We buy by framework tender for a group of public hospitals, whose corridors and waiting halls have too few cleaners for the hours they are open.
We need a floor-cleaning robot that sweeps, scrubs, vacuums and dust-mops hard floors by itself, and serves itself at stations that are already installed.

1. Volume: 1,000 robots a year. We look for a middle-priced machine.
2. Size: at most 700 mm long, 620 mm wide and 800 mm high with everything that sticks out; at most 75 kg empty.
3. It carries 17 L of clean water, and runs 2.4 hours per charge at 24 V and a mean draw of 395 W.
4. It travels at 1 m/s on the level, cleans at 0.4 m/s, scrubs a strip of at least 350 mm, and sweeps up to the wall on at least one side.
5. Fully loaded, it climbs a ramp of 1 in 8, and holds there if its power fails.
6. Suction: 15 kPa, sealed.
7. Floors have hollows of up to 4 mm. When travelling, the scrubbing and mopping tools stay 20 mm clear.
8. It never drives over a stair edge, and takes an 800 N bump on its front at cleaning speed. A stop button is in reach when either side is against a wall. IEC 63327 applies.
9. Station: two contacts 48 mm apart, 130 mm above the floor; between them a G1/2 water coupling at 96 mm; a floor sump 460 mm behind the contacts and 70 mm right of the centre line, filled by gravity.
10. Cleaners remove brushes and other wearing tools, empty litter and lift out tanks without tools. Spilt water must not reach the electrics.
11. Bearings and screws are standard trade sizes.
12. The maker should have, or buy in, casting, forging, machining, welding, sheet work, extrusion, plastics and rubber moulding, tube bending, printing and electronics assembly.

The designer's answer:

**What the floor and the ramp ask**

I expect about 65 kg empty and 82 kg with the clean tank full, so I size for 84 kg. On 1 in 8 the slope pulls with 84 × 9.81 × 0.124 = 102 N. I allow 50 N for the drag of the tools, which makes 152 N, or 4.9 N m on each of two 130 mm wheels. With the power gone, something must still hold 102 N. The bump of 800 N has to reach the frame without a plastic cover having to carry it.

**Fitting four tools under one short body**

The battery and the wheels take the front, and the castors the rear. That leaves about 250 mm of length for the tools. Two 200 mm disc brushes would scrub the strip, but with two rails of 44 mm behind them they need nearly 290 mm. One roller, 80 mm across and 400 long, needs less, and it also throws litter backward. Its hood, with a dust box behind the roller, is 140 mm long. The squeegee and the dust pad follow at 48 mm pitch.

I would like a squeegee that swings in bends. Swung by 10 degrees, the ends of a 500 mm squeegee move 43 mm, and the gap between the two rails is 4 mm. So it is fixed, bowed, and 50 mm wider than the roller at each end. Rubber blades along the ends of the brush head fence the water in. In a turn on the spot some water would still escape, so it is shut off a metre before.

The tanks stand above the tools, clean in the middle and waste behind, and rise through an opening in the head with 3 to 4 mm to spare. Pump and valves lie under them, and the electrics stand ahead of them behind a removable front cover.

**Wheels, brakes and edges**

A gearmotor inboard of each wheel would collide with the battery: the tray's wall is 39 mm from the wheel bracket. I put the motor in the wheel. A bought outer-rotor set gives 6 N m rated and 15 peak against the 4.9 needed. It sits on a fixed hardened shaft, with a 6004 bearing inside and a floating 6003 outside. The shaft hangs in a slotted 5 mm steel bracket, so the wheel drops out downward. The hub's covers are die-cast aluminium, turned at the bearing seats. The polyurethane tread is moulded onto a knurled steel rim.

Each hub also holds a spring-applied brake of 5 N m. Together they give 2 × 5 / 0.065 = 154 N, enough for a slope of 10.8 degrees; 1 in 8 is 7.1. On the level they stop 84 kg from 1 m/s in 84 / (2 × 154) = 0.27 m. Sensors behind the visor watch the floor about 570 mm ahead of the wheels, and an outer pair about 500 mm ahead. Going down the ramp only 52 N is left for stopping, and 1 m/s would take 0.8 m. Ramps are therefore driven at 0.5 m/s, which needs 0.2 m plus the delay.

The two castors sit on a steel beam that rocks 3.2 degrees each way, so that all four wheels stay down.

Behind the front bumper lies a folded beam of 4 mm steel, with two struts bolted to the wheel brackets. With 800 N in the middle of a 344 mm span the moment is 69 N m. At the notches under the lidar the plate is 42 mm deep, 1,176 mm³ in section modulus, which gives about 60 MPa in plain bending against a yield of 235. Twist and corners add to that; I estimate 135 MPa, to be tested.

**Brush head and lifts**

The hood has one section from end to end, so it is an aluminium extrusion, sawn to 436 mm. A 105 W motor drives the roller through a 5M belt at 3:1: 0.4 × 3, less 4% in the belt, is 1.15 N m at 830 rpm.

The head hangs on four 90 mm links and is raised 25 mm. With water and litter I allow 7 kg for it. At the worst point the actuator shortens by only 0.56 mm per millimetre of lift, so it pulls about 69 / 0.56 = 123 N of its 400. Squeegee and pad each run on two rods. Two springs press each tool down with about 25 N, and a 200 N actuator only lifts. All three lifts let the tools sink 5 mm into a hollow. Their screws lock themselves and need no brake.

**Air and water**

An 82 mm impeller at 20,000 rpm has a tip speed of 86 m/s and gives about 0.6 × 1.2 × 86² = 5.3 kPa. I put three in series. That suction loads the waste tank's broad wall with 15 kPa × 0.356 × 0.402 m = 2.1 kN, so three hollow ties join its two broad walls. Both tanks are rotationally moulded in HDPE, 6 mm thick; at 1,000 a year this keeps the tools simple, and the ties come in the same shot. A change-over valve joins the waste tank to the squeegee for scrubbing, or to the dust box for dry work.

**Covers, frame and wiring**

The white covers are injection moulded in PC-ABS, whose gloss and toughness suit corridors. Chassis, head deck and brackets are laser-cut steel. The tank deck is 5 mm aluminium on nine pillars. The steel parts made for the underside are stainless, painted or zinc plated.

Spills meet a kerb on the tank deck. The head's floor is a tray, with 14 mm upstands round its cable holes and a dam that lets water off only beside the tanks. Each wheel's 8 mm lead runs outside the battery tray and in through the hollow shaft. The brush head's lead and water tube need slack for the lift. Either stop button opens the contactor, and the brakes fall in. A separate 10 Wh reserve can free them, so that a dead robot can be rolled by its two grips.

**Building and servicing it**

Brush head and tool carriers are built on the bench and hung under the chassis. Skirt, deck, wheels and battery follow, then the head, the electrics from the front, and last the tanks and the lid. What wears goes in after the covers, by the way it is changed later. Roller, dust box, squeegee and pad leave through a magnetic hatch on the right. Battery and wheels come out from below, with the robot drained and on a stand, which is slower than I would like.

**Against the brief**

- Size: met, 612 × 549 × 715 mm over the edge brushes, of 700 × 620 × 800 allowed. Mass: 65 kg estimated against 75, to be weighed.
- Water: met by calculation if the walls are 6 mm thick, with 17.3 L up to the overflow pipe. As tall as the waste tank, the clean tank would hold 16.9 L, 0.1 L short of the 17 L asked for. So tank and pipe are 10 mm taller: over 0.044 m² of water that adds 0.44 L, which leaves 0.3 L for walls that come out thick. An extra 0.7 mm uses that up, and rotational moulding can scatter by more, so the powder charge has to be set by measuring the first tanks. The waste tank takes only about 12.5 L before its switch trips, so a full scrubbing load may need a visit to the sump on the way.
- Running time: 960 Wh / 395 W = 2.43 h. That is just enough with a new pack, but ageing uses up the margin: at 80% of its capacity, the usual end of life, it runs 1.9 h, which misses the 2.4. A pack of 50 Ah would still last 2.4 h then, and has to be fitted in.
- Speeds and strip: met, 147 rpm gives 1 m/s, and the strip is 400 mm against 350. The right edge brush reaches 24 mm past the widest panel. The last 60 to 90 mm by the wall are swept, not scrubbed.
- Ramp: torque, brake and clearance are enough; grip on a wet ramp is to be tested. The right edge brush's hub reaches 123 mm ahead of the wheels' axis. Where 1 in 8 begins at a sharp edge, the ramp is 15 mm high there, and 16 mm under the bumper's rubber foot, so a hub 13 mm above the floor would touch by about 2 mm. Both brushes therefore have flat hubs 18 mm above the floor, on 13 mm shafts, and the foot is at 19 mm: all clear the ramp by at least 3 mm. The bumper beam's wing ends at 27 mm, 4 mm above the right hub's rim.
- Suction: to be tested, and with it the waste tank's walls, whose strength and creep under 15 kPa aren't shown.
- Hollows and lift: met, 5 and 25 mm where 4 and 20 are asked for.
- Stair edges: missed in part, the rest to be tested. As reversing begins, the sensors sit only about 20 mm behind the castors' contact, and where an edge lies about 30 degrees askew, a castor reaches it some 7 mm before any of them, so each rear corner must have one more sensor. Its place has to be worked out, as the castor's wheel swings to within 10 mm of the skirt there and could stand in its sight. From 0.2 m/s the brakes alone need 11 mm, so the controller holds reversing to 0.1 m/s, which needs 3 mm, or 8 down the ramp, plus the delay.
- Bump: missed as yet. The beam is to be tested. The foam has about 16 mm of travel, which stops the robot only from a creep; at speed, lidar and camera must. So the lidar must be a safety-rated scanner that opens the contactor itself. It costs more, and as the smallest are about 80 mm tall and the slot has 39, all above it must rise by some 50 mm, to about 765 of the 800 allowed. Which scanner it is, and how decks, covers and leads rise with it, have to be worked out.
- Stop buttons: met, one on the right and one in front. IEC 63327: to be tested.
- Station: contacts, inlet and drain lie within about 2 mm of the given places. How far off the coupling still catches, and how wide the sump is, must be asked of the buyer, and docking tried at an installed station.
- Tool-free care: missed in part. Roller, squeegee, pad, dust box and tanks need no tool, but each edge brush has one M3 screw, the squeegee's blades are bolted, and the brush head's are bonded. The edge brushes must snap onto their shafts, and grooves or hand clamps must hold the blades; both have to be worked out. The dust box holds only 0.3 L up to its lip, as there is no room for more.
- Spills: to be tested.
- Trade sizes: met. The 6004, 6003 and 608 bearings and the screws are standard. The links have only 6 mm between wheel bracket and yoke, shorter than the standard shoulders, so their eight shoulder screws have a 10 mm one, and bushes 9.5 mm long fill it.
- Price: not costed, so a middle price at 1,000 a year isn't shown; parts and tools must be priced before release.
- Making: apart from spring winding, hardening, painting, plating and anodising, the made parts call only for trades on the list; which of all these the maker has or buys in is to be settled.

Four changes are still to be worked out, and the model that follows has none of them yet: the safety-rated scanner in a taller body, the sensors at the rear corners, the larger battery pack, and edge brushes and blades that come off without tools. All of them must be in before its release.

design.py (build123d, millimetres) builds the pieces and their assembly, and ends with product, the parts list, where each made piece names the folder of its shop programs. Its other words: bodies: what moves as one, the first standing still; joins: how the copies of a body hold; joints: a tree, each at 0 in the pose drawn; stops: copies that meet at the end of a range; loops: pins that close a linkage; couples: gears, screws, belts and cables; followers: pushed along until they touch; rolls: how it runs on the floor; springs: their two ends; cables: drawn only; order: each copy with the way it comes from, and how far; show: about six seconds of the product at work; along: threaded on before the wire is fixed; slings: cloth or cord fast to two bodies; limbs: a latch, tab or flap that bends as part of its piece; carries: the load of its use; yearly: how many are made in a year; spec: the ratings, loads, sizes and flows of such a product; drives: what moves each axis; tools: tool points with their payload. Part 1 of 6:

FILE: design.py
"""Four-in-one floor-cleaning robot: sweeps, scrubs, vacuums and dust-mops.

The front is -x and the robot's left is -y. Covers, decks and tanks are drawn about the robot's datum,
on the floor under the middle of the base; pieces that repeat or move are drawn about their own origin.
"""

from functools import cache
from math import acos, asin, atan2, cos, degrees, hypot, pi, radians, sin, sqrt, tan

from build123d import *


UP = (Align.CENTER, Align.CENTER, Align.MIN)
SIDES = (-1, 1)
CLEAR = {3: 3.4, 4: 4.5, 5: 5.5, 6: 6.6, 8: 9, 10: 10.5}  # clearance holes for screws
COVER_HOLE = 5.2  # for M4 in the large mouldings, whose shrinkage scatters by 1.15 between the furthest screws


def both(*points):
    """The points and their images in the robot's middle plane."""
    return [(x, side * y) for x, y in points for side in SIDES]


def polar(r, angle, x=0, y=0):
    return x + r * cos(radians(angle)), y + r * sin(radians(angle))


# ---- Skin: rows of height, length, width and corner radius
HEIGHT = 715
WALL = 3
ROOT_R, SHUT_OFF = 0.75, 4  # mouldings: the fillet at the root of ribs and bosses; the lean of edges at which cavity and core shut
BASE = ((20, 560, 520, 155), (190, 554, 514, 152))
MIDDLE = ((208, 556, 516, 153), (350, 512, 476, 142), (497, 452, 422, 130))
HEAD = ((507, 448, 418, 128), (690, 456, 426, 132))
SKIRT_Z, SKIRT_TOP, SKIRT_FLANGE = 22, 189, 30
ARCH = ((-60, 10), (-64, 68), (-108, 102), (-158, 121), (-197, 105), (-222, 70), (-227, 10))
TRIM_Z, TRIM_TOP, TRIM_WALL = 16, 29, 1.5
SLOT_REAR, SLOT_FRONT, SLOT_STEP = 208, 216, (30, 42)
SEAM = 2
NECK_Z, HEAD_Z, HEAD_TOP = MIDDLE[-1][0], HEAD[0][0], HEAD[-1][0]
BAND_INSET, BAND_WALL = 1.5, 2.5
VISOR_X, VISOR_Z, VISOR_LEAN, VISOR_GAP = -1.5, 527, 1, 0.05
RING_Z, RING_TOP, RING_WIDTH, LEDGE_Z, LEDGE_END = 686, 711, 14, 702, -175
LID_INSET, LID_RIM, LID_LEAN = 16, 2.4, 1  # its edge leans in, so that its front corners clear the ring as it opens
DISPLAY_X, DISPLAY, MODULE = -141, (94, 170), (84, 120)
LATCH_Z, LATCH = 640, (104, 60)
GRIP_Z, GRIP, GRIP_ANGLE, GRIP_OFFSET, GRIP_FLOOR, GRIP_WALL = 420, (106, 26), 15, 76, 228.5, 2.5
GRIP_X, GRIP_WINDOW = 135, (101, 26)
BEACON_Z, BEACON = 200, (44, 13)
LINER_INSET, LINER_WALL_INSET, LINER_TOP = 3, 11, 224
WEDGE = ((-176, 38), (30, 250))  # the lidar's blind sector
HATCH_X, HATCH_Z, HATCH, HATCH_SILL = 50, 106, (266, 144), 171  # in front of the sill the opening is open below
HATCH_MAGNETS, MAGNET = [(-48, 168), (95, 168)], (10, 5)
PORT_Z, DOCK_PORT = 110, (96, 70)
STOP_AT, BUTTON_HOLE, BUTTON_DEPTH = (32, 660), 22.3, 20  # the stop button on the right; its short body stays clear of the tanks' way
FRONT_BUTTONS = [(side * 66, 664) for side in SIDES]  # a second stop button and the main switch, in reach beside a wall and above the camera's view
RELEASE_AT = (-173, -33)  # the brake release switch, on the bridge under the lid
VENT_X, VENT_ZS, VENT = 55, range(545, 596, 10), (70, 4)  # the fan motor's cooling air leaves on the right of the head
EXHAUST_Z, LOUVRE_ZS, LOUVRE = 452, range(436, 469, 8), (74, 4)  # the suction air leaves through the front cover
BUMPER_X, BUMPER_FLAT, BUMPER_END, BUMPER_TOP, UPPER_BUMPER = -302, 135, (-253, 195), 62, (156, 184)  # 16 ahead of the dock's fittings
BUMPER_LEAD = (80, 170)  # where the upper bumper's lead passes through the skirt
NOTCH_Y, NOTCH_Z = 108, BUMPER_TOP + 0.5  # in the skirt's right front corner, for the edge brush and the bumper's wing
NOSE_X, NOSE_Y, NOSE_TOP, NOSE_LOW = (-276, -222), (-182, 234), 57, (30, 27)  # the bumper beam; its flange ends above the trim, and lower on the wing
NOSE_FLAT, WING_Y, MOTOR_GAP, KEY_GAP = -105, 256, 36, 10  # where its front flange begins; the foam's edge on the wing; the notches round the edge motors and under the lidar's screws

# ---- Frame
CHASSIS_Z, CHASSIS_T = 182, 4
CHASSIS_TOP = CHASSIS_Z + CHASSIS_T
DECK_Z, DECK_TOP, HEAD_DECK_Z, HEAD_DECK_TOP = 225, 230, 490, 494
THIN, MEDIUM, HEAVY, THICK = 2, 3, 4, 5  # gauges of sheet
POST_D = 16
POSTS = both((-100, 194), (100, 194))
PILLARS = [*both((-145, 50), (-45, 125), (75, 200), (215, 130)), (56, 0)]
WELL_X, WELL_Y, WELL_R, WELL_FRONT = 200, 182, 100, -96  # the opening for the tanks
HEAD_SPRUE, BAND_SPRUE, GATE_POCKET = (25, 0), (75, 45), (10, 0.8)  # a gate's vestige stands in a pocket of the piece that lies on it
SKIRT_SCREWS = both((-259, 60), (-110, 239), (100, 236), (256, 60))
HEAD_SCREWS = both((-50, 190), (50, 190), (179, 161), (209, 22))  # the first pair frees the front cover, the last holds the latch
FAN_X, FAN_SCREW_R = -154, 64
FAN_SCREWS = [polar(FAN_SCREW_R, a, FAN_X) for a in (60, 115, -115, -60)]
BRIDGE_X, BRIDGE_HEEL, BRIDGE_Y, BRIDGE_FOOT, BRIDGE_TOP = (-194, -152), -112, 112, 18, 682
BRIDGE_SCREWS, BRIDGE_SPACER = both((-182, 123), (-122, 123)), (4.5, 8, 17)  # on its spacers it stands clear of the plastic
BRIDGE_Z = HEAD_DECK_TOP + BRIDGE_SPACER[2]
HEAD_CABLE_AT, HEAD_CABLE_D, EXHAUST_HOLE = (-137, 152), 36, 60
UPSTAND_H, DAM_H, DAM_T, DAM_END = 14, 8, 2.2, -40  # the head's floor is a tray, which drains only beside the tanks
SPACER_SEAL = (14, 1.2)  # under the bridge's feet
HINGE_X, HINGE_Y, HINGE_Z, HINGE_BARREL, HINGE_PIN = -196, 73, 710, 7, 4
EJECTOR_AT, EJECTOR_Z, EJECTOR_PIN, EJECTOR_STROKE = (203.5, 68), (654, 697), 5, 16  # lifts the unlatched lid's rim 7 above the ring, for the fingers
HINGE_SCREWS = both(*[(HINGE_X + x, HINGE_Y) for x in (20, 56, 92)])
CATCH_X, CATCH_Z, CATCH_PLAY = 204, 685, 0.8

# ---- Tanks: 17 L clean in the middle, 14 L waste behind it. Each lifts out by its handle, and its floor valve shuts
TANK_WALL, TANK_TOP, TANK_Y, TANK_EDGE = 6, 632, 178, 12
CLEAN_ROOF = TANK_TOP + 10  # the clean tank is taller, to hold its 17 L below the overflow pipe's mouth
CLEAN_X, CLEAN_R = (-93, 54), (30, 30)
WASTE_X, WASTE_R = (58, 196), (25, 96)
MOUTH_D = 96
FILL_AT, SUCTION_AT, RINSE_AT = (-20, 85), (124, -72), (124, 72)  # mouths in the tanks' tops
OUTLET_AT, OVERFLOW_AT, RISER_AT, DRAIN_AT = (5, 95), (0, 144), (94, 62), (140, 72)  # ports in their floors
SMALL_PORT, LARGE_PORT = 22, 32
OUTLET_D, LEVEL_D = 10, 16  # the clean tank's spigot; what stands in a small port's grommet
SQUEEZE, LIP_SQUEEZE = 0.15, 0.11  # the shares by which a grommet's wall and a mouth seal's lip are squeezed
HANDLES_AT, HANDLE_SPAN, HANDLE_H, RIVET_NUT = [(-20, 12), (124, 0)], 94, 38, (9, 13, 1.5)  # the nut's body, flange and flange height
HANDLE_FEET = [[(x + side * HANDLE_SPAN / 2, y) for side in SIDES] for x, y in HANDLES_AT]
TANK_FEET = [both((-66, 128), (30, 152)), both((84, 150), (170, 110))]  # they drop through the deck; set down, a tank stands on them with its pipes 3.5 clear
FOOT_D, FOOT_H, FOOT_HOLE = 15, 15, 18
TIE_ZS, TIE_D, TIE_MOUTH, TIE_EDGE, TIE_PARTING = (331, 431, 531), 24, 30, 9, 33  # hollow ties hold the waste tank's broad walls apart against the suction
CLEAN_LEVEL_AT, WASTE_LEVEL_AT = (-40, -130), (95, -148)
CLEAN_REACH, WASTE_REACH = 395, 72  # the waste switch trips at a level of 575, 15 before the float ball shuts the suction
CLEAN_TOP = [(*FILL_AT, MOUTH_D), (*CLEAN_LEVEL_AT, SMALL_PORT), *[(*at, RIVET_NUT[0]) for at in HANDLE_FEET[0]]]
CLEAN_FLOOR = [(*OUTLET_AT, SMALL_PORT), (*OVERFLOW_AT, LARGE_PORT), *[(*at, RIVET_NUT[0]) for at in TANK_FEET[0]]]
WASTE_TOP = [(*SUCTION_AT, MOUTH_D), (*RINSE_AT, MOUTH_D), (*WASTE_LEVEL_AT, SMALL_PORT), *[(*at, RIVET_NUT[0]) for at in HANDLE_FEET[1]]]
WASTE_FLOOR = [(*RISER_AT, LARGE_PORT), (*DRAIN_AT, LARGE_PORT), *[(*at, RIVET_NUT[0]) for at in TANK_FEET[1]]]
HOSE_BORE, HOSE_D, DRAIN_BORE, TUBE_D, CUFF = 25, 31, 19, 8, 0.95  # a hose's cuff is stretched over its spigot
DUCT_Z, DUCT_BEND = 664, 18
FAN_D, FAN_Z, FAN_TOP, MOUNT_T = 92, 516, 620, 6
PUMP_AT, VALVE_AT, DRAIN_OUT, WATER_Z = (5, 0), (5, -105), (178, 72), 205  # on the chassis
PUMP_SCREWS, VALVE_SCREWS, COUPLING_SCREWS = both((-26, 30), (26, 30)), [(-24, 0), (24, 0)], [(17, 17), (-17, -17)]
DRAIN_SCREWS, SOCKET_SCREWS = [(-8, -38), (46, -38)], [(-24, 0), (24, 0)]
VACUUM_AT, AIR_SCREWS, FLAP_Z, TAIL_SCREWS = (35, RISER_AT[1]), both((-30, 26)), 7, both((0, 21))  # the dry suction port over the dust box, and the air valve
KERB, KERB_X, KERB_BEND, KERB_END = (3.5, 10), -93.5, 160, (-82, 250)  # keeps spilt water from the electrics
CHASSIS_DRAINS, CHASSIS_DRAIN = [(-25, -84), (-45, 65), (150, -20)], 10  # they drip clear of the actuators

# ---- Drive wheels; along a wheel's axis z runs outward from its bracket
WHEEL_X, WHEEL_R, BRACKET_Y = -150, 65, 170
RIM_Z, RIM_W, RIM_OD, RIM_ID, RIM_PCD = 11, 50, 114, 98, 106
TRACK_Y = BRACKET_Y + RIM_Z + RIM_W / 2
RIM_SCREWS = [polar(RIM_PCD / 2, 60 * k) for k in range(6)]
INNER_BEARING, OUTER_BEARING, SEAL = (20, 42, 12), (17, 35, 10), (20, 35, 6)  # 6004, 6003 and the shaft seal
TYRE_KEYS, TYRE_KEY = (-9, 9), (3, 1.5)  # grooves in the knurled rim, which the tread fills
COVER_T, COVER_SPIGOT, BOSS_R, DISH = 4, 2.5, 24.5, 11  # the inner cover's boss is sunk into the rim by DISH
BELL_R, BELL_H, BELL_WALL = 47, 21.5, 3  # the outer cover is a bell over the brake
HUB_Z, HUB_R, HUB_FLAT, CAP_SEAT = 7.5, 21.6, 20.1, 28  # its hub holds the bearing, and two flats on it carry the brake disc
BRAKE_D, BRAKE_Z, DISC_Z = 83.5, (0.5, 17.5), (12.5, 15)  # in the outer cover
WAVE_WASHER = (17.3, 22.5, 1)  # 2.2 high when free
SHOULDERS, WASHER = (RIM_Z + DISH, RIM_Z + RIM_W + HUB_Z - WAVE_WASHER[2]), (17, 30, 3)  # where the inner bearing and the wave washer stop; ISO 7089 M16
SHAFT_FIT, SLIDING_FIT, BORE_FIT = 0.01, 0.02, 0.02  # of the bearings' seats: k6, f6 under the outer bearing, which floats, and N7
CAP_D, CAP_H = 56, 4.5
AXLE_THREAD, AXLE_FLATS, AXLE_TAIL, AXLE_SEAT, AXLE_BORE, HUB_LEAD = 16, 14, 15, 25, 9, 8  # M16 x 1.5
LEAD_SLOT, STATOR_HUB, STATOR_FLAT = (25, 44), (46, 58), 11.5
STACK_Z, STACK, STATOR_D, SLOTS, POLES = 23, 35, 91, 18, 20
BRACKET_W, BRACKET_REACH = 90, 54
BRACKET_SCREWS = [(dx, dy) for dx in (-32, 32) for dy in (18, 44)]
BRACKET_HOLES = [(WHEEL_X + dx, side * (BRACKET_Y + dy)) for side in SIDES for dx, dy in BRACKET_SCREWS]

# ---- Castors on their rocking beam
CASTOR_X, CASTOR_Y, CASTOR_R, TRAIL, CASTOR_H = 213, 148, 25, 20, 72
BEAM, BEAM_WALL, BEAM_END, ROCK = 40, 3, 170, 3.2
BEAM_Z = CASTOR_H + BEAM / 2
HANGER_GAP, HANGER_SCREWS = BEAM / 2 + 1, both((22, 15))
HANGER_HOLES = [(CASTOR_X + side * (HANGER_GAP + x), y) for side in SIDES for x, y in HANGER_SCREWS]
BUFFER_Y, BUFFER_D = 100, 20
PILLAR_H = DECK_Z - CHASSIS_TOP
BUFFER_H = 25
SLEEVE = (11, 16, BEAM - 2 * BEAM_WALL - 0.5)  # round a castor's stem; it slides into the narrowest beam, whose wall the nut then draws onto it

# ---- Battery and edge brushes
BATTERY_X, BATTERY, TRAY_Z = -147, (120, 240, 138), 31
TRAY_X, TRAY_Y, TRAY_FOOT, TRAY_GAP = (-204, -87), 126, 20, (44, 10)  # the gap in each foot passes the wheel's lead
TRAY_SCREWS = both((-188, 137), (-117, 137), (-98, 137))
BATTERY_SCREWS = both((BATTERY_X - 42, 100), (BATTERY_X + 42, 100))
PLUG_AT, PLUG, PLUG_SCREWS, PACK_SOCKET = (-114, -30), (32, 22), [(-23, 0), (23, 0)], (26, 16, 8)  # the pack plugs itself in as its tray goes up
EDGE_MOTORS, EDGE_ARM, EDGE_R = both((-232, 150)), 60, 80
EDGE_TURNS = (90, 108)  # the robot follows walls on its right, where the brush reaches 27 past the skirt; the left one stays within the skirt's side
EDGE_AT = [polar(EDGE_ARM, turn, *at) for at, turn in zip(EDGE_MOTORS, EDGE_TURNS)]
EDGE_WEB, EDGE_BRACKET_W, EDGE_TOP_SCREWS = 21, 38, both((4, 10))
CLIFF_AT, CLIFF_SCREWS = both((190, 210), (254, 95)), both((0, 13))  # beside and behind the castors, for turning at 0.2 m/s and reversing at 0.1
DROP_AT, DROP_TILT = (-176, 646), 50  # behind the visor; they watch the floor 570 ahead of the wheels, and a stop from 1 m/s takes 320
CORNER_AT, CORNER_SPLAY, CORNER_REACH = (-155, 600), 20, 24  # a second pair looks outward, well over the visor's lower edge: 500 ahead of the wheels and 70 outside the tyres, so it meets an edge first at any angle
CORNER_BRACKET, CORNER_SCREWS = (18, 42, 36), [(11, -10), (11, 10)]  # its bracket's foot, wing and height
LIDAR_X, LIDAR_BASE = -212, 62
LIDAR_SCREWS = [polar(24, a, LIDAR_X) for a in (45, 135, 225, 315)]

# ---- Brush head
ROLLER_X, ROLLER_R, ROLLER_L, HOOD_Y = -33, 40, 400, 218
HOOD_FRONT, HOOD_REAR, HOOD_LOW, HOOD_TOP, ROOF_Z, HOOD_WALL, HOOD_PAD = -79.5, 61, 8, 89, 74, 3.5, 6
HOOD_PORTS = [(-76.5, 24), (0, 81), (62.5, 69)]  # the idler plate takes the first two, and leaves the dust box free
MOUTH_Z, FLAP_X, FLAP, FLAP_SEAT = 17, -76.75, (2, 18), 3  # litter passes under the front flap
BOX_FRONT, BOX_LIP, BOX_DRAINS = 10, 32, both((0, 60), (0, 180))
SPRAY_AT, SPRAY_D, SPRAY_BORE, NOZZLES = (-67, 74), 12, 7, range(-175, 176, 50)
BIG_TEETH, SMALL_TEETH, BELT_PITCH, BELT_CENTRES, BELT_ANGLE, BELT_W = 36, 12, 5, 90.5, 48, 9  # HTD 305-5M
MOTOR_AT, MOTOR_D, MOTOR_L = polar(BELT_CENTRES, BELT_ANGLE, ROLLER_X, ROLLER_R), 57, 75
MOTOR_SCREWS, TAKE_UP = [polar(19, BELT_ANGLE + a, *MOTOR_AT) for a in (45, 135, 225, 315)], 2  # the motor slides so far each way to tension the belt
PULLEY_Y, PULLEY_W = HOOD_Y + MEDIUM + 1.5, 12
GUARD_SPAN = 76
GUARD_EARS = [polar(GUARD_SPAN / 2, BELT_ANGLE + turn, *polar(55, BELT_ANGLE, ROLLER_X, ROLLER_R)) for turn in (90, -90)]
ROLLER_BEARING, HOUSING_D, HOUSING_L = (8, 22, 7), 44, 16  # 608
STUB_FIT, HOUSING_FIT = 0.009, 0.01  # of the bearings' seats: m5 and M7
HOUSING_SCREWS = [polar(16.5, a) for a in (90, 210, 330)]
STUB_D, STUB_FLATS, STUB_L, STUB_COLLAR, DRIVE_L, DRIVE_FLAT = 12, 10, 23, 3, 30.5, 3.5  # the collars leave the roller 2 of end float
LIFT, SAG = 25, 5  # a tool is raised by LIFT; run right out, its actuator lets it sink by SAG, so that the floor carries it
LINK_L, LINK_W, LINK_T, LINK_Y, PIVOT_HOLE = 90, 20, 4, 162, 6.2
LINK_TILT = degrees(asin(LIFT / 2 / LINK_L))
LINK_SAG = degrees(asin((LIFT / 2 + SAG) / LINK_L)) - LINK_TILT
ANCHOR_X = ROLLER_X - LINK_L * cos(radians(LINK_TILT))
PIVOT_ZS = (108, 138)
YOKE_Y, YOKE_W, YOKE_SCREWS = 159, 40, both((0, 40), (0, 125))
BUSH, BUSH_L, BUSH_FLANGE = (8, 10, 15), 5.5, 0.75

# ---- Lifts
CLEVIS_GAP, CLEVIS_L, CLEVIS_PIN, PIN_D, CLEVIS_SCREWS = 22, 44, 15, 6, [(-15, 0), (15, 0)]
ACTUATOR_L, FLOAT = 115, 6  # pin to pin as the roller meets the floor; the slot in the rod's eye
TOP_PIN_Z = CHASSIS_Z - CLEVIS_PIN
BRUSH_Y = -45  # the actuator lifts the head in the plane of its centre of mass, toward the motor's end, so that it hangs level
BRUSH_PIN = (35, ROOF_Z + CLEVIS_PIN)
BRUSH_TOP_PIN = (BRUSH_PIN[0] - sqrt(ACTUATOR_L**2 - (TOP_PIN_Z - BRUSH_PIN[1]) ** 2), TOP_PIN_Z)
BRUSH_RUN, BRUSH_DROP = BRUSH_PIN[0] - BRUSH_TOP_PIN[0], TOP_PIN_Z - BRUSH_PIN[1]
BRUSH_STROKE = ACTUATOR_L - hypot(BRUSH_RUN, BRUSH_DROP - LIFT)
SAG_RUN = BRUSH_RUN + ANCHOR_X + LINK_L * cos(radians(LINK_TILT + LINK_SAG)) - ROLLER_X
BRUSH_OVERRUN = hypot(SAG_RUN, BRUSH_DROP + SAG) - ACTUATOR_L
SQUEEGEE_X, PAD_X = RISER_AT[0], 142
TOOL_XS = (SQUEEGEE_X, PAD_X)
CARRIER_Z, CARRIER_W, CARRIER_WEB, CARRIER_ENDS = 40, 44, 5, (-180, 223)
SLIDE_W, SLIDE_END, SLIDE_PLAY, SLIDE_TAB, SLIDE_SCREWS = 38, -175, 0.4, 35, [(0, y) for y in (-160, 30, 160)]
SLIDE_Z = CARRIER_Z - MEDIUM
CARRIER_TOP = CARRIER_Z + CARRIER_WEB
LIFT_Y, GUIDE_Y, KNOB_Y, MOTOR_ASIDE, LIFT_SCREWS = -48, 115, 195, 26, [(-11, 0), (11, 0)]
GUIDE_D, GUIDE_L, SLEEVE_D, SLEEVE_L, SLEEVE_SCREWS = 10, 150, 19, 55, both((0, 15))
SPRING_D, SPRING_WIRE, SPRING_COILS, SPRING_FREE = 14, 1.2, 22, 114
SPRING_L = CHASSIS_Z - SLEEVE_L - CARRIER_TOP
SQUEEGEE_R, SQUEEGEE_END, SQUEEGEE_TOP, BLADE_OFFSET, RUBBER_T = 2000, 250, 30, 12, 3  # in turns down to a radius of 200 the brush head's side blades keep the water ahead of it; the water is shut off a metre before a turn on the spot
BLADE_SCREWS, BLADE_SCREW_Z = (-210, -105, 0, 105, 210), 20.5
PAD, PAD_T = (44, 500), 8

# ---- Electrics bay. Units on the panel: middle (y, z) and size (across, up, deep)
PANEL_X, PANEL_Y, PANEL_Z = POSTS[0][0] - POST_D / 2 - THIN, 203, (262, 484)
PANEL_SCREWS = [(y, z) for _, y in POSTS[:2] for z in (285, 460)]
COMPUTER, WHEEL_DRIVER = ((-105, 417), (110, 84, 34)), ((-105, 325), (130, 76, 30))
ROLLER_DRIVER, CONVERTER = ((77, 417), (56, 66, 26)), ((145, 435), (44, 60, 22))  # the units and their screws come out past the muffler
BOARD_AT, BOARD, BOARD_T, BOARD_STAND = (102, 332), (166, 96), 1.6, 8
CLINCH_NUT, STANDOFF_D = (5.4, 7.9, 0.9, 2), 4.2  # self-clinching: the M4 nut's shank and body, and their heights; the M3 standoff
BOARD_HOLES = [*both((-78, 43), (78, 43)), (0, 0)]
SOCKET_PITCH, SOCKET_ROW = 10.2, 41
LOWER_SOCKETS = ("battery", "squeegee lift", "pad lift", "left edge brush", "right edge brush", "water valve", "pump", "air valve", "brush lift", "drain valve", "bumper", "rear sensor", "left cliff", "right cliff")
UPPER_SOCKETS = ("computer", "drives", "fan", "contactor", None, "motor rail", "supply", "converter", "light", "clean level", "waste level", "stop button", "main switch", "drop sensors")
BOARD_SOCKETS = {name: ((6.5 - k) * SOCKET_PITCH, v) for row, v in ((LOWER_SOCKETS, -SOCKET_ROW), (UPPER_SOCKETS, SOCKET_ROW)) for k, name in enumerate(row) if name}
CONTACTOR, MAIN_FUSE, FUSE_BLOCK, RESERVE = ((-200, -110), (44, 44, 50)), ((-222, -25), (56, 24, 24)), ((-205, 85), (96, 50, 28)), ((-150, -172), (70, 44, 40))


# ================================================================ shapes that several pieces use
def plan(skin, z, inset=0):
    """Length, width and corner radius of a tier at height z, so far inside its skin."""
    sizes = [0, 0, 0]
    for row in skin:
        share = 1
        for other in skin:
            share *= 1 if other is row else (z - other[0]) / (row[0] - other[0])
        sizes = [s + share * v for s, v in zip(sizes, row[1:])]
    return sizes[0] - 2 * inset, sizes[1] - 2 * inset, sizes[2] - inset


@cache
def tier(skin, z0, z1, inset=0, lean=0):
    """The solid within a tier's skin from z0 to z1; its top lies further in by lean."""
    with BuildPart() as p:
        for k in range(len(skin)):
            share = k / (len(skin) - 1)
            z = z0 + share * (z1 - z0)
            with BuildSketch(Plane.XY.offset(z)):
                RectangleRounded(*plan(skin, z, inset + share * lean))
        loft(ruled=len(skin) == 2)
    return p.part


def side_at(y):
    """A sketch plane seen from the left: x and z as they are, normal toward -y."""
    return Plane.XZ.offset(-y)


def end_at(x):
    """A sketch plane seen from the rear: y and z as they are, normal toward +x."""
    return Plane.YZ.offset(x)


def rounded(points, radius):
    """A polygon with rounded corners; a point's third figure is its own radius."""
    with BuildSketch() as s:
        with BuildLine():
            Polyline(*[q[:2] for q in points], close=True)
        make_face()
        for q in points:
            if r := q[2] if len(q) > 2 else radius:
                fillet(s.vertices().sort_by_distance((q[0], q[1], 0))[0], r)
    face = s.sketch.face()
    return face if face.normal_at().Z > 0 else -face


def turned(profile):
    """A solid of revolution about z from a closed profile of (radius, z)."""
    with BuildPart() as p:
        with BuildSketch(Plane.XZ):
            add(rounded(profile, 0))
        revolve(axis=Axis.Z)
    return p.part


def block(x0, x1, y0, y1, z0, z1):
    return Solid.make_box(x1 - x0, y1 - y0, z1 - z0, Plane((x0, y0, z0)))


def rod(d, start, end):
    way = Vector(end) - Vector(start)
    return Solid.make_cylinder(d / 2, way.length, Plane(start, z_dir=way))


def holes(points, d, z0, z1):
    return [rod(d, (x, y, z0), (x, y, z1)) for x, y in points]


def tapered(size, radius, plane, length, draft=1):
    """A rounded rectangle drawn out from a plane, narrowing by the draft."""
    with BuildPart() as p:
        with BuildSketch(plane):
            RectangleRounded(*size, radius)
        extrude(amount=length, taper=draft)
    return p.part


def well_outline(grow=0):
    """The opening through which the tanks rise into the head."""
    front, x, y = WELL_FRONT - grow, WELL_X + grow, WELL_Y + grow
    return rounded([(front, -y, 30 + grow), (x, -y), (x, y), (front, y, 30 + grow)], WELL_R + grow)


def well_gates(sprue):
    """Four gates on the edge of the tanks' opening, straight ahead of, behind and beside a sprue."""
    x, y = sprue
    return [(WELL_FRONT, y), (WELL_X, y), *both((x, WELL_Y))]


def gate_pockets(gates, z):
    """Room for the vestiges of these gates, in a face at height z."""
    d, depth = GATE_POCKET
    return holes(gates, d, z - depth, z + depth)


def inside_corners(solid):
    """The edges at which two faces meet in a sharp inside corner."""
    def hollow(edge):
        normals = [face.normal_at(edge @ 0.5) for face in solid.faces() if edge in face.edges()]
        return normals[0].get_angle(normals[-1]) > 45 and solid.is_inside(edge @ 0.5 + (normals[0] - normals[-1]) * 0.05)
    return solid.edges().filter_by(hollow)


def level_edges(shape, z):
    """The edges that lie flat at height z."""
    return ShapeList(edge for edge in shape.edges() if all(abs((edge @ u).Z - z) < 0.001 for u in (0, 0.5, 1)))


@cache
def countersink(d, depth):
    """The hole for an ISO 10642 screw, down from z = 0."""
    head, hole = 1.12 * d, CLEAR[d] / 2
    return turned([(0, 0), (head, 0), (hole, hole - head), (hole, -depth), (0, -depth)])


def ring(bore, outside, z0, z1):
    return turned([(bore / 2, z0), (outside / 2, z0), (outside / 2, z1), (bore / 2, z1)])


def flatted(d, plus, minus=None):
    """A circle with a flat so far from its centre on +x, and another on -x."""
    with BuildSketch() as s:
        Circle(d / 2)
        add(rounded([(plus, -d), (plus, d), (-(minus or d), d), (-(minus or d), -d)], 0), mode=Mode.INTERSECT)
    return s.sketch


def folded(line, t):
    """The section of a sheet t thick, folded with an inner radius of t, along its middle line."""
    ways = [(Vector(*b) - Vector(*a)).normalized() for a, b in zip(line, line[1:])]
    faces = []
    for side in SIDES:
        face = []
        for k, point in enumerate(line):
            near = ways[max(k - 1, 0):k + 1]
            place = Vector(*point) + sum((Vector(-w.Y, w.X) for w in near), Vector()) * (side * t / 2 / (1 + near[0].dot(near[-1]) * (len(near) - 1)))
            face.append((place.X, place.Y, 0 if len(near) == 1 else t if near[0].cross(near[1]).Z * side > 0 else 2 * t))
        faces.append(face)
    return rounded(faces[0] + faces[1][::-1], 0)


def moved(points, origin):
    return [(origin[0] + x, origin[1] + y) for x, y in points]


def ears(unit):
    """Where the two screws of an electric unit stand, along its first axis from its middle."""
    return [(side * (unit[1][0] / 2 + 6), 0) for side in SIDES]


# ================================================================ covers
@cache
def arch_way(grow=0):
    """The wheel arches, right across the robot."""
    with BuildPart() as p:
        with BuildSketch(Plane.XZ):
            add(rounded([(*ARCH[0], 0), *ARCH[1:-1], (*ARCH[-1], 0)], 25))
            if grow:
                offset(amount=grow)
        extrude(amount=400, both=True)
    return p.part


HATCH_DEPTH = 18  # the opening runs into the skirt's rear corner
HATCH_PLANE = Plane((HATCH_X, plan(BASE, HATCH_Z)[1] / 2, HATCH_Z), x_dir=(-1, 0, 0), z_dir=(0, 1, 0))
PORT_PLANE = Plane((-plan(BASE, PORT_Z)[0] / 2, 0, PORT_Z), x_dir=(0, -1, 0), z_dir=(-1, 0, 0))


def window(size, radius, plane, reach=3, depth=6):
    """A window through a wall, widening outward as its side core does; the plane's normal points out."""
    return tapered(size, radius, plane.offset(-depth), depth + reach, draft=-1)


def sill_gap():
    """From the right arch to the sill, the service opening runs down through the skirt's edge."""
    return block(ARCH[1][0] - 6, HATCH_SILL, WELL_Y, 330, TRIM_Z - 4, HATCH_Z - HATCH[1] / 2 + 14)


def front_windows(reach=3):
    y, z = BUMPER_LEAD
    return [window(DOCK_PORT, 8, PORT_PLANE, reach), window((6, 6), 2.5, Plane((-plan(BASE, z)[0] / 2, y, z), x_dir=(0, -1, 0), z_dir=(-1, 0, 0)), reach)]


def hatch_window(reach=3):
    return window(HATCH, 12, HATCH_PLANE, reach, HATCH_DEPTH)


def brush_notch(grow=0):
    """Carries the right arch forward, over the edge brush's arm and the bumper beam's wing."""
    y, top = NOTCH_Y + 2 - grow, NOTCH_Z + grow
    with BuildPart() as p:
        with BuildSketch(end_at(ARCH[-1][0] + 12)):
            add(rounded([(y - top * tan(radians(SHUT_OFF)), 0), (y, top, 6), (300, top), (300, 0)], 0))
        extrude(amount=-110)
    return p.part


SKIRT_OPENING = plan(BASE, SKIRT_TOP, SKIRT_FLANGE)
SKIRT_GATES = [*[(side * SKIRT_OPENING[0] / 2, 0) for side in SIDES], *both((0, SKIRT_OPENING[1] / 2))]


def make_skirt():
    with BuildPart() as p:
        add(tier(BASE, SKIRT_Z, SKIRT_TOP))
        fillet(p.edges().group_by(Axis.Z)[-1], WALL)
        add(tier(BASE, SKIRT_Z - 1, CHASSIS_TOP, WALL), mode=Mode.SUBTRACT)
        fillet(level_edges(p, CHASSIS_TOP), WALL / 2)
        add(tier(BASE, CHASSIS_Z, SKIRT_TOP + 1, SKIRT_FLANGE), mode=Mode.SUBTRACT)
        add(arch_way(), mode=Mode.SUBTRACT)
        add(brush_notch(), mode=Mode.SUBTRACT)
        add([hatch_window(), sill_gap()], mode=Mode.SUBTRACT)  # service opening on the right
        add(front_windows(), mode=Mode.SUBTRACT)  # dock port in the front
        add(holes(SKIRT_SCREWS, COVER_HOLE, CHASSIS_Z, SKIRT_TOP), mode=Mode.SUBTRACT)
    return p.part


@cache
def trim_loop():
    """A U section that grips the skirt's lower edge, less the arches and the service opening."""
    with BuildPart() as p:
        add(tier(BASE, TRIM_Z, TRIM_TOP, -TRIM_WALL))
        fillet(p.edges().group_by(Axis.Z)[0], 2.5)
        add(tier(BASE, TRIM_Z - 1, TRIM_TOP + 1, WALL + TRIM_WALL), mode=Mode.SUBTRACT)
        add(tier(BASE, SKIRT_Z, TRIM_TOP + 2).cut(tier(BASE, SKIRT_Z - 1, TRIM_TOP + 3, WALL)), mode=Mode.SUBTRACT)
        add([arch_way(0.5), brush_notch(0.5), sill_gap()], mode=Mode.SUBTRACT)
    return p.solids().sort_by(Axis.X)


def make_edge_trim():
    return trim_loop()[-1]


def bumper(z0, z1, right=None):
    """A block of switching foam, 22 proud of the nose, that runs out at the corners."""
    x, y = BUMPER_END
    with BuildPart() as p:
        with BuildSketch(Plane.XY.offset(z0)):
            add(rounded([(BUMPER_X, -BUMPER_FLAT, 60), (x, -y), (x + 20, -y), *(right or [(x + 20, y), (x, y), (BUMPER_X, BUMPER_FLAT, 60)])], 0))
        extrude(amount=z1 - z0)
        fillet([edge for edge in p.edges().filter_by(Axis.Z, reverse=True) if edge.center().X < x - 1 or edge.center().Y > WING_Y - 1], 2)
    return p.part


def make_bumper_strip():
    """The lower bumper; its foot grips the skirt's edge. On the right it runs on round the beam's wing, ahead of the edge brush's arm and the tyre."""
    z0, z1, end = SKIRT_Z + 1, BUMPER_TOP, NOSE_X[1] - 4
    with BuildPart() as p:
        add(bumper(z0, z1, [(end, NOTCH_Y), (end, WING_Y), (BUMPER_X, WING_Y, 30)]))
        add(tier(BASE, z0 - 1, z1 + 1) & block(-400, 0, -400, NOTCH_Y + 9, 0, HEIGHT), mode=Mode.SUBTRACT)
        add(block(NOSE_X[0], 0, NOTCH_Y, NOSE_Y[1], 0, HEIGHT), mode=Mode.SUBTRACT)
        add(trim_loop()[0])
        add(block(-400, 0, -400, 400, 0, SKIRT_Z - 3), mode=Mode.SUBTRACT)  # a thin foot, which clears the foot of a ramp
    return p.part


def make_upper_bumper():
    z0, z1 = UPPER_BUMPER
    with BuildPart() as p:
        add(bumper(z0, z1))
        add(tier(BASE, z0 - 1, z1 + 1), mode=Mode.SUBTRACT)
    return p.part


def pen(inset, z0, z1, lean=0):
    """The room behind the slot's wall: the rear of the base, and a wedge that runs forward to the lidar."""
    (x0, y0), (x1, y1) = WEDGE
    slope = (y1 - y0) / (x1 - x0)
    with BuildPart() as p:
        for z, k in ((z0, inset), (z1, inset + lean)):
            y = y0 + k * slope - k * hypot(1, slope)
            with BuildSketch(Plane.XY.offset(z)):
                add(rounded([(x0 + k, -y), (400, -y - (400 - x0 - k) * slope), (400, y + (400 - x0 - k) * slope), (x0 + k, y)], 0))
        loft(ruled=True)
        add(tier(BASE, z0, z1, LINER_WALL_INSET + inset, lean), mode=Mode.INTERSECT)
    return p.part


BEACON_PLANE = Plane((plan(BASE, BEACON_Z, LINER_WALL_INSET)[0] / 2, 0, BEACON_Z), x_dir=(0, 1, 0), z_dir=(1, 0, 0))
LINER_LEDGE = 19  # it overhangs the skirt's flange, so that the gates under its edge stand free


def make_slot_liner():
    """The black floor and back wall of the lidar slot."""
    floor = SKIRT_TOP + WALL
    with BuildPart() as p:
        add(tier(BASE, SKIRT_TOP, floor, LINER_INSET))
        rim = level_edges(p, floor)
        add(pen(0, floor - 1, LINER_TOP, 0.4))
        fillet(level_edges(p, floor) - rim, ROOT_R)
        outside = level_edges(p, floor)
        add(pen(WALL, floor, LINER_TOP + 1, -1), mode=Mode.SUBTRACT)
        fillet(level_edges(p, floor) - outside, WALL / 2)
        add(pen(WALL + LINER_LEDGE, SKIRT_TOP - 1, floor + 1), mode=Mode.SUBTRACT)
        with BuildSketch(Plane.XY.offset(SKIRT_TOP)):
            with Locations((LIDAR_X, 0)):
                Circle(LIDAR_BASE / 2 + 1)
        extrude(amount=WALL, mode=Mode.SUBTRACT)
        add(holes(SKIRT_SCREWS, COVER_HOLE, SKIRT_TOP, floor) + gate_pockets(SKIRT_GATES, SKIRT_TOP), mode=Mode.SUBTRACT)
        add(holes(PILLARS[:2], POST_D + 2, SKIRT_TOP, floor), mode=Mode.SUBTRACT)
        # notches from the top edge, for the rear sensor and the lidar's lead
        for x, (width, low) in ((BEACON_PLANE.origin.X, (BEACON[0] - 8, BEACON_Z - 4)), (WEDGE[0][0], (12, floor + 2))):
            with BuildSketch(end_at(x)):
                add(rounded([(-width / 2, low), (width / 2, low), (width / 2 + 1, LINER_TOP + 1), (-width / 2 - 1, LINER_TOP + 1)], 0))
            extrude(amount=5, both=True, mode=Mode.SUBTRACT)
    return p.part


@cache
def middle_shell():
    with BuildPart() as p:
        add(tier(MIDDLE, SLOT_REAR, NECK_Z))
        add(tier(MIDDLE, SLOT_REAR - 2, NECK_Z - WALL, WALL), mode=Mode.SUBTRACT)
        fillet(level_edges(p, NECK_Z - WALL), WALL / 2)
        with BuildSketch(Plane.XY.offset(NECK_Z)):
            RectangleRounded(2 * WELL_X, 2 * WELL_Y, WELL_R)
            with Locations(*HEAD_SCREWS):
                Circle(COVER_HOLE / 2)
        extrude(amount=-WALL, mode=Mode.SUBTRACT)
    return p.part


def cover_side(rear):
    """What a middle cover takes of the shell, seen from the side. The lidar slot is taller toward the front."""
    if rear:
        outline = [(SEAM / 2, SLOT_FRONT), (SLOT_STEP[0], SLOT_FRONT), (SLOT_STEP[1] + 3, SLOT_REAR - 2), (400, SLOT_REAR - 2), (400, 520), (SEAM / 2, 520)]
    else:
        outline = [(-400, SLOT_FRONT), (-SEAM / 2, SLOT_FRONT), (-SEAM / 2, 520), (-400, 520)]
    with BuildPart() as p:
        with BuildSketch(Plane.XZ):
            add(rounded(outline, 0))
        extrude(amount=400, both=True)
    return p.part


def grip_plane(side):
    """The floor of a grip recess; its normal points out of the cover."""
    out, along = Vector(sin(radians(GRIP_ANGLE)), side * cos(radians(GRIP_ANGLE)), 0), Vector(cos(radians(GRIP_ANGLE)), -side * sin(radians(GRIP_ANGLE)), 0)
    return Plane(out * GRIP_FLOOR + along * GRIP_OFFSET + Vector(0, 0, GRIP_Z), x_dir=along, z_dir=out)


def grip_room(side, grow=0, reach=40):
    return tapered((GRIP[0] + 2 * grow, GRIP[1] + 2 * grow), 8 + grow, grip_plane(side).offset(-grow), reach + grow, draft=-2)


def grip_window(side, reach=50):
    return tapered(GRIP_WINDOW, 8, Plane((GRIP_X, side * (WELL_Y + 5), GRIP_Z), x_dir=(1, 0, 0), z_dir=(0, side, 0)), reach, draft=-1)


def louvres(reach=8):
    return [window(LOUVRE, 1.5, Plane((-plan(MIDDLE, z)[0] / 2, 0, z), x_dir=(0, -1, 0), z_dir=(-1, 0, 0)), reach) for z in LOUVRE_ZS]


def make_front_cover():
    """Its flange slides out forward between head deck and band, and lays the electrics bare."""
    with BuildPart() as p:
        add(middle_shell())
        add(cover_side(rear=False), mode=Mode.INTERSECT)
        add(louvres(), mode=Mode.SUBTRACT)
    return p.part


MUFFLER_X, MUFFLER, MUFFLER_WALL, MUFFLER_SPIGOT = -196, (88, 44), 2, 20
MUFFLER_RIM, GASKET_T, MUFFLER_SCREWS = WALL + 3.3, 5, [(side * 32, EXHAUST_Z) for side in SIDES]  # the rim squeezes the cover's foam gasket by a third


def muffler_room(grow=0, reach=60):
    return tapered((MUFFLER[0] + 2 * grow, MUFFLER[1] + 2 * grow), 8 + grow, Plane((MUFFLER_X + grow, 0, EXHAUST_Z), x_dir=(0, -1, 0), z_dir=(-1, 0, 0)), reach + grow, draft=-1.5)


def make_muffler():
    """Screwed to its bracket behind the louvres, it slows the exhaust and shuts it off from the electrics."""
    r, root, tip = HOSE_BORE / 2, MUFFLER_WALL, MUFFLER_WALL + MUFFLER_SPIGOT
    with BuildPart() as p:
        add(muffler_room(MUFFLER_WALL))
        add(muffler_room(reach=65), mode=Mode.SUBTRACT)
        _, floor, back = p.faces().filter_by(Axis.X).sort_by(Axis.X)
        fillet(floor.edges(), MUFFLER_WALL / 2)
        fillet(back.edges(), 1.5 * MUFFLER_WALL)
        add(tier(MIDDLE, SLOT_REAR, NECK_Z, MUFFLER_RIM), mode=Mode.INTERSECT)
        add([rod(CLEAR[4], (MUFFLER_X, y, z), (MUFFLER_X + root, y, z)) for y, z in MUFFLER_SCREWS], mode=Mode.SUBTRACT)
        with Locations(Plane((MUFFLER_X, 0, EXHAUST_Z), z_dir=(1, 0, 0))):
            add(turned([(0, root - 1), (r + 2, root - 1), (r + 2, root), (r + 0.2, root, ROOT_R), (r - 0.1, tip - 4), (r - 1.2, tip), (0, tip)]))
            add(turned([(0, 0), (r - 1.9, 0), (r - 2.3, tip), (0, tip)]), mode=Mode.SUBTRACT)
    return p.part


def make_muffler_gasket():
    """Stuck round the louvres inside the front cover, and 3 wider than the muffler's rim on each side.."""
    with BuildPart() as p:
        add(muffler_room(MUFFLER_WALL + 3))
        add(muffler_room(-3, 70), mode=Mode.SUBTRACT)
        add(tier(MIDDLE, SLOT_REAR, NECK_Z, WALL + 0.05), mode=Mode.INTERSECT)
        add(tier(MIDDLE, SLOT_REAR, NECK_Z, WALL + GASKET_T), mode=Mode.SUBTRACT)
    return p.part


MOUNTING_X, MOUNTING_W, MOUNTING_FOOT, MOUNTING_LOW = MUFFLER_X + MUFFLER_WALL, 88, 21, EXHAUST_Z - 22  # the muffler's bracket
MOUNTING_SCREWS = both((MOUNTING_X - 13, 25))


def make_muffler_bracket():
    """Hangs under the head deck."""
    x, z = MOUNTING_X + MEDIUM / 2, HEAD_DECK_Z - MEDIUM / 2
    with BuildPart() as p:
        with BuildSketch(Plane.XZ):
            add(folded([(MOUNTING_X - MOUNTING_FOOT, z), (x, z), (x, MOUNTING_LOW)], MEDIUM))
        extrude(amount=MOUNTING_W / 2, both=True)
        with BuildSketch(end_at(MOUNTING_X)):
            add(pattern([(MUFFLER_SCREWS, 4), ([(0, EXHAUST_Z)], HOSE_BORE + 3)]))
        extrude(amount=MEDIUM, mode=Mode.SUBTRACT)
        add(holes(MOUNTING_SCREWS, CLEAR[4], HEAD_DECK_Z - MEDIUM, HEAD_DECK_Z), mode=Mode.SUBTRACT)
    return p.part


def make_rear_cover():
    with BuildPart() as p:
        add(middle_shell())
        add(cover_side(rear=True), mode=Mode.INTERSECT)
        add([grip_window(side) for side in SIDES], mode=Mode.SUBTRACT)
    return p.part


@cache
def make_left_grip():
    """The cup behind a grip opening; its rim lies on the cover's inner face."""
    floor = grip_plane(-1)
    with BuildPart() as p:
        add(grip_room(-1, GRIP_WALL))
        fillet(p.edges().group_by(Axis(floor.origin, floor.z_dir))[0], 1.5 * GRIP_WALL)
        add(grip_room(-1, reach=45), mode=Mode.SUBTRACT)
        fillet(p.faces().sort_by_distance(floor.origin)[0].edges(), GRIP_WALL / 2)
        add(tier(MIDDLE, SLOT_REAR, NECK_Z, WALL + 0.05), mode=Mode.INTERSECT)
    return p.part


def make_right_grip():
    with BuildPart() as p:
        add(make_left_grip())
        mirror(about=Plane.XZ, mode=Mode.REPLACE)
    return p.part


def head_floor_openings():
    with BuildSketch() as s:
        add(well_outline())
        with Locations((FAN_X, 0)):
            Circle(EXHAUST_HOLE / 2)
        with Locations(*both(HEAD_CABLE_AT)):
            Circle(HEAD_CABLE_D / 2)
    return s.sketch

def make_neck_band():
    """The dark band under the head, with a post round each of the head's screws."""
    under = HEAD_Z - BAND_WALL
    with BuildPart() as p:
        add(tier(HEAD, NECK_Z, HEAD_Z, BAND_INSET, 0.5))
        add(tier(HEAD, NECK_Z - 1, under, BAND_INSET + BAND_WALL, 0.5), mode=Mode.SUBTRACT)
        fillet(level_edges(p, under), BAND_WALL / 2)
        rim = level_edges(p, under)
        for points, foot in ((HEAD_SCREWS, NECK_Z), (FAN_SCREWS, NECK_Z - WALL)):
            with Locations(*[(x, y, foot) for x, y in points]):
                Cone(4.5, 4.7, under - foot + 1, align=UP)
                Cone(COVER_HOLE / 2 + 0.15, COVER_HOLE / 2, HEAD_Z - foot, align=UP, mode=Mode.SUBTRACT)
        fillet(level_edges(p, under) - rim, ROOT_R)
        with BuildSketch(Plane.XY.offset(under)):
            add(head_floor_openings())
            with Locations(*BRIDGE_SCREWS):
                Circle(BRIDGE_SPACER[1] / 2 + 0.5)
        extrude(amount=BAND_WALL, mode=Mode.SUBTRACT)
        add(gate_pockets(well_gates(HEAD_SPRUE), HEAD_Z), mode=Mode.SUBTRACT)
    return p.part


def visor_edge(z, gap=0):
    """x and z of the visor's upright edge."""
    return VISOR_X - gap + (z - VISOR_Z) * tan(radians(VISOR_LEAN)), z


def visor_way(gap=0):
    """What the visor takes of the head's wall."""
    with BuildPart() as p:
        with BuildSketch(Plane.XZ):
            add(rounded([(-400, VISOR_Z + gap), (*visor_edge(VISOR_Z + gap, gap), 4), visor_edge(HEIGHT, gap), (-400, HEIGHT)], 0))
        extrude(amount=400, both=True)
    return p.part


def head_face(x, z):
    """A plane on the head's right side, leaning as the wall does; its normal points out."""
    lean = (HEAD[1][2] - HEAD[0][2]) / 2 / (HEAD_TOP - HEAD_Z)
    return Plane((x, plan(HEAD, z)[1] / 2, z), x_dir=(-1, 0, 0), z_dir=(0, 1, -lean))


def visor_face(y, z):
    """A plane on the head's front, leaning as the visor does; its normal points out."""
    lean = (HEAD[1][1] - HEAD[0][1]) / 2 / (HEAD_TOP - HEAD_Z)
    return Plane((-plan(HEAD, z)[0] / 2, y, z), x_dir=(0, -1, 0), z_dir=(-1, 0, -lean))


def button_hole(face):
    return face * Solid.make_cylinder(BUTTON_HOLE / 2, 8, Plane.XY.offset(-6))


LATCH_PLANE = Plane((plan(HEAD, LATCH_Z)[0] / 2, 0, LATCH_Z), x_dir=(0, 1, 0), z_dir=(1, 0, 0))
LATCH_WINDOW = (LATCH[0] + 2, LATCH[1] + 2)


def vents(reach=3):
    return [window(VENT, 1.5, Plane(head_face(VENT_X, z).origin, x_dir=(-1, 0, 0), z_dir=(0, 1, 0)), reach) for z in VENT_ZS]


def dam():
    """Along the front of the tanks' opening, so that spills leave the head's floor behind the electrics.."""
    floor = Plane.XY.offset(HEAD_Z + WALL)
    with BuildPart() as p:
        with BuildSketch(floor):
            add(well_outline(DAM_T))
        extrude(amount=DAM_H, taper=0.75)
        root = level_edges(p, floor.origin.Z)
        with BuildSketch(floor):
            add(well_outline(2 * DAM_T))
        extrude(amount=-WALL)
        fillet(root, ROOT_R)
        with BuildSketch(floor):
            add(well_outline())
        extrude(amount=DAM_H, taper=-0.75, mode=Mode.SUBTRACT)
        add(tapered((200, 500), 1, floor.shift_origin((DAM_END - 100, 0, floor.origin.Z)), DAM_H, 10), mode=Mode.INTERSECT)
    return p.part


def make_head_shell(drilled=True):
    floor = HEAD_Z + WALL
    with BuildPart() as p:
        add(tier(HEAD, HEAD_Z, HEAD_TOP))
        fillet(p.edges().group_by(Axis.Z)[0], 2)
        add(tier(HEAD, floor, HEAD_TOP + 1, WALL), mode=Mode.SUBTRACT)
        fillet(level_edges(p, floor), WALL / 2)
        add(visor_way(), mode=Mode.SUBTRACT)
        with BuildSketch(Plane.XY.offset(HEAD_Z)):
            add(head_floor_openings())
            with Locations(*HEAD_SCREWS, *FAN_SCREWS):
                Circle(COVER_HOLE / 2)
            with Locations(*BRIDGE_SCREWS):
                Circle(BRIDGE_SPACER[1] / 2 + 0.5)
        extrude(amount=WALL, mode=Mode.SUBTRACT)
        add([window(LATCH_WINDOW, 11, LATCH_PLANE), *vents(), *gate_pockets(well_gates(BAND_SPRUE), HEAD_Z)], mode=Mode.SUBTRACT)
        add(dam())
        with Locations(*[(x, y, floor) for x, y in both(HEAD_CABLE_AT)]):  # upstands round the cable holes
            r = HEAD_CABLE_D / 2
            add(turned([(r, 0), (r, -1), (r + 2 * DAM_T, -1), (r + 2 * DAM_T, 0), (r + DAM_T, 0, ROOT_R), (r + DAM_T - 0.2, UPSTAND_H), (r + 0.2, UPSTAND_H)]))
        if drilled:  # stop button on the right
            add(button_hole(head_face(*STOP_AT)), mode=Mode.SUBTRACT)
    return p.part


def make_visor(drilled=True):
    """Dark, but clear to the depth camera's infrared."""
    with BuildPart() as p:
        add(tier(HEAD, HEAD_Z, HEAD_TOP))
        add(tier(HEAD, HEAD_Z - 1, HEAD_TOP + 1, WALL), mode=Mode.SUBTRACT)
        add(visor_way(VISOR_GAP), mode=Mode.INTERSECT)
        if drilled:  # stop button and main switch in front
            add([button_hole(visor_face(*at)) for at in FRONT_BUTTONS], mode=Mode.SUBTRACT)
    return p.part


TOP_RIM = tuple((z, *HEAD[-1][1:]) for z in (HEAD_TOP, HEIGHT))


def round_the_rim(section):
    """A section of (distance inside the head's rim, z), swept all round the head."""
    length, width, radius = plan(TOP_RIM, HEAD_TOP)
    with BuildSketch() as outline:
        RectangleRounded(length, width, radius)
    with BuildPart() as p:
        with BuildSketch(end_at(-(length / 2 - radius))):
            add(rounded([(width / 2 - q[0], *q[1:]) for q in section], 0))
        sweep(path=outline.wire())
    return p.part


def make_light_ring():
    """An opal channel, open below, that sits on the head's rim and carries the lid on a ledge."""
    w, ledge = RING_WIDTH, LEDGE_Z - 2.5
    with BuildPart() as p:
        add(round_the_rim([(-1.8, RING_Z), (-1.3, RING_TOP, 6), (w, RING_TOP, WALL), (w + 0.2, LEDGE_Z, ROOT_R), (w + 5, LEDGE_Z), (w + 5, ledge), (w - 2.6, ledge),
                           (w - 2.9, RING_TOP - WALL, ROOT_R), (1.7, RING_TOP - WALL, 3), (1.4, HEAD_TOP), (-0.1, HEAD_TOP), (-0.2, RING_Z)]))
        add(tier(TOP_RIM, ledge - 1, LEDGE_Z + 1, w + 0.25) & block(-300, LEDGE_END, -300, 300, 0, HEIGHT), mode=Mode.SUBTRACT)  # the lid's nose dips here
        add(tapered((2 * GATE_POCKET[1], GATE_POCKET[0]), 0.5, Plane((-HEAD[-1][1] / 2, 0, RING_Z)), HEAD_TOP - RING_Z), mode=Mode.SUBTRACT)  # for the visor's gate
    return p.part


def make_led_strip():
    w, z = RING_WIDTH - 2.6, LEDGE_Z - 2.8
    return round_the_rim([(w, z), (w - 0.28, z + 8), (w - 1.88, z + 8), (w - 1.6, z)])


def make_lid():
    under = HEIGHT - WALL
    with BuildPart() as p:
        add(tier(TOP_RIM, LEDGE_Z, HEIGHT, LID_INSET, LID_LEAN))
        fillet(p.edges().group_by(Axis.Z)[-1], WALL)
        add(tier(TOP_RIM, LEDGE_Z - 1, under, LID_INSET + LID_RIM, 0.8 * LID_LEAN), mode=Mode.SUBTRACT)
        fillet(level_edges(p, under), LID_RIM / 2)
        rim = level_edges(p, under)
        for x in (-50, 30, 110):  # ribs
            add(tapered((1.8, 330), 0.8, Plane((x, 0, under + 0.5), z_dir=(0, 0, -1), x_dir=(1, 0, 0)), 8.5, 0.75))
        for x, y in both((HINGE_X + 178, HINGE_Y + 12), (HINGE_X + 178, HINGE_Y + 22)):  # ribs that take the hinges' moment
            add(tapered((350, 1.8), 0.8, Plane((x, y, under + 0.5), z_dir=(0, 0, -1), x_dir=(1, 0, 0)), 14.5, 0.5))
        fillet(level_edges(p, under) - rim, ROOT_R)
        with BuildSketch(Plane((DISPLAY_X, 0, under + 0.5))):  # the display's ledge
            RectangleRounded(DISPLAY[0] + 3, DISPLAY[1] + 2, 7)
        extrude(amount=-2)
        with BuildSketch(Plane((DISPLAY_X, 0, HEIGHT))):
            RectangleRounded(DISPLAY[0] + 0.6, DISPLAY[1] + 0.6, 6.3)
        extrude(amount=-2, mode=Mode.SUBTRACT)
        with BuildSketch(Plane((DISPLAY_X, 0, HEIGHT))):
            RectangleRounded(MODULE[0] + 1, MODULE[1] + 1, 3)
        extrude(amount=-6, mode=Mode.SUBTRACT)
        with Locations(*[(x, y, HEIGHT - 2) for x, y in HINGE_SCREWS]):  # the display's glass hides the hinge screws
            add(countersink(3, 2.5), mode=Mode.SUBTRACT)
        for y in (-HINGE_Y, HINGE_Y):  # room for the hinges' knuckles
            add(tapered((10, 23.6), 2, Plane((HINGE_X, y, under)), HINGE_Z + HINGE_BARREL / 2 - under), mode=Mode.SUBTRACT)
        # the tongue that the latch catches
        add(tapered((3.2, 40), 1, Plane((CATCH_X + 1.5, 0, under + 0.5), z_dir=(0, 0, -1), x_dir=(1, 0, 0)), under - CATCH_Z + 5.5, 0.6))
        add(block(CATCH_X - 1, CATCH_X + 4, -13, 13, CATCH_Z - CATCH_PLAY, CATCH_Z + 10), mode=Mode.SUBTRACT)
    return p.part


BLADE_X, BLADE_T, BLADE_W, BLADE_ROOT, LATCH_TURN = 214, 3, 90, 590, 2.4  # the latch's spring blade
HOOK_X, HOOK_W, HOOK_TOP = CATCH_X - 4.5, 22, CATCH_Z + 9
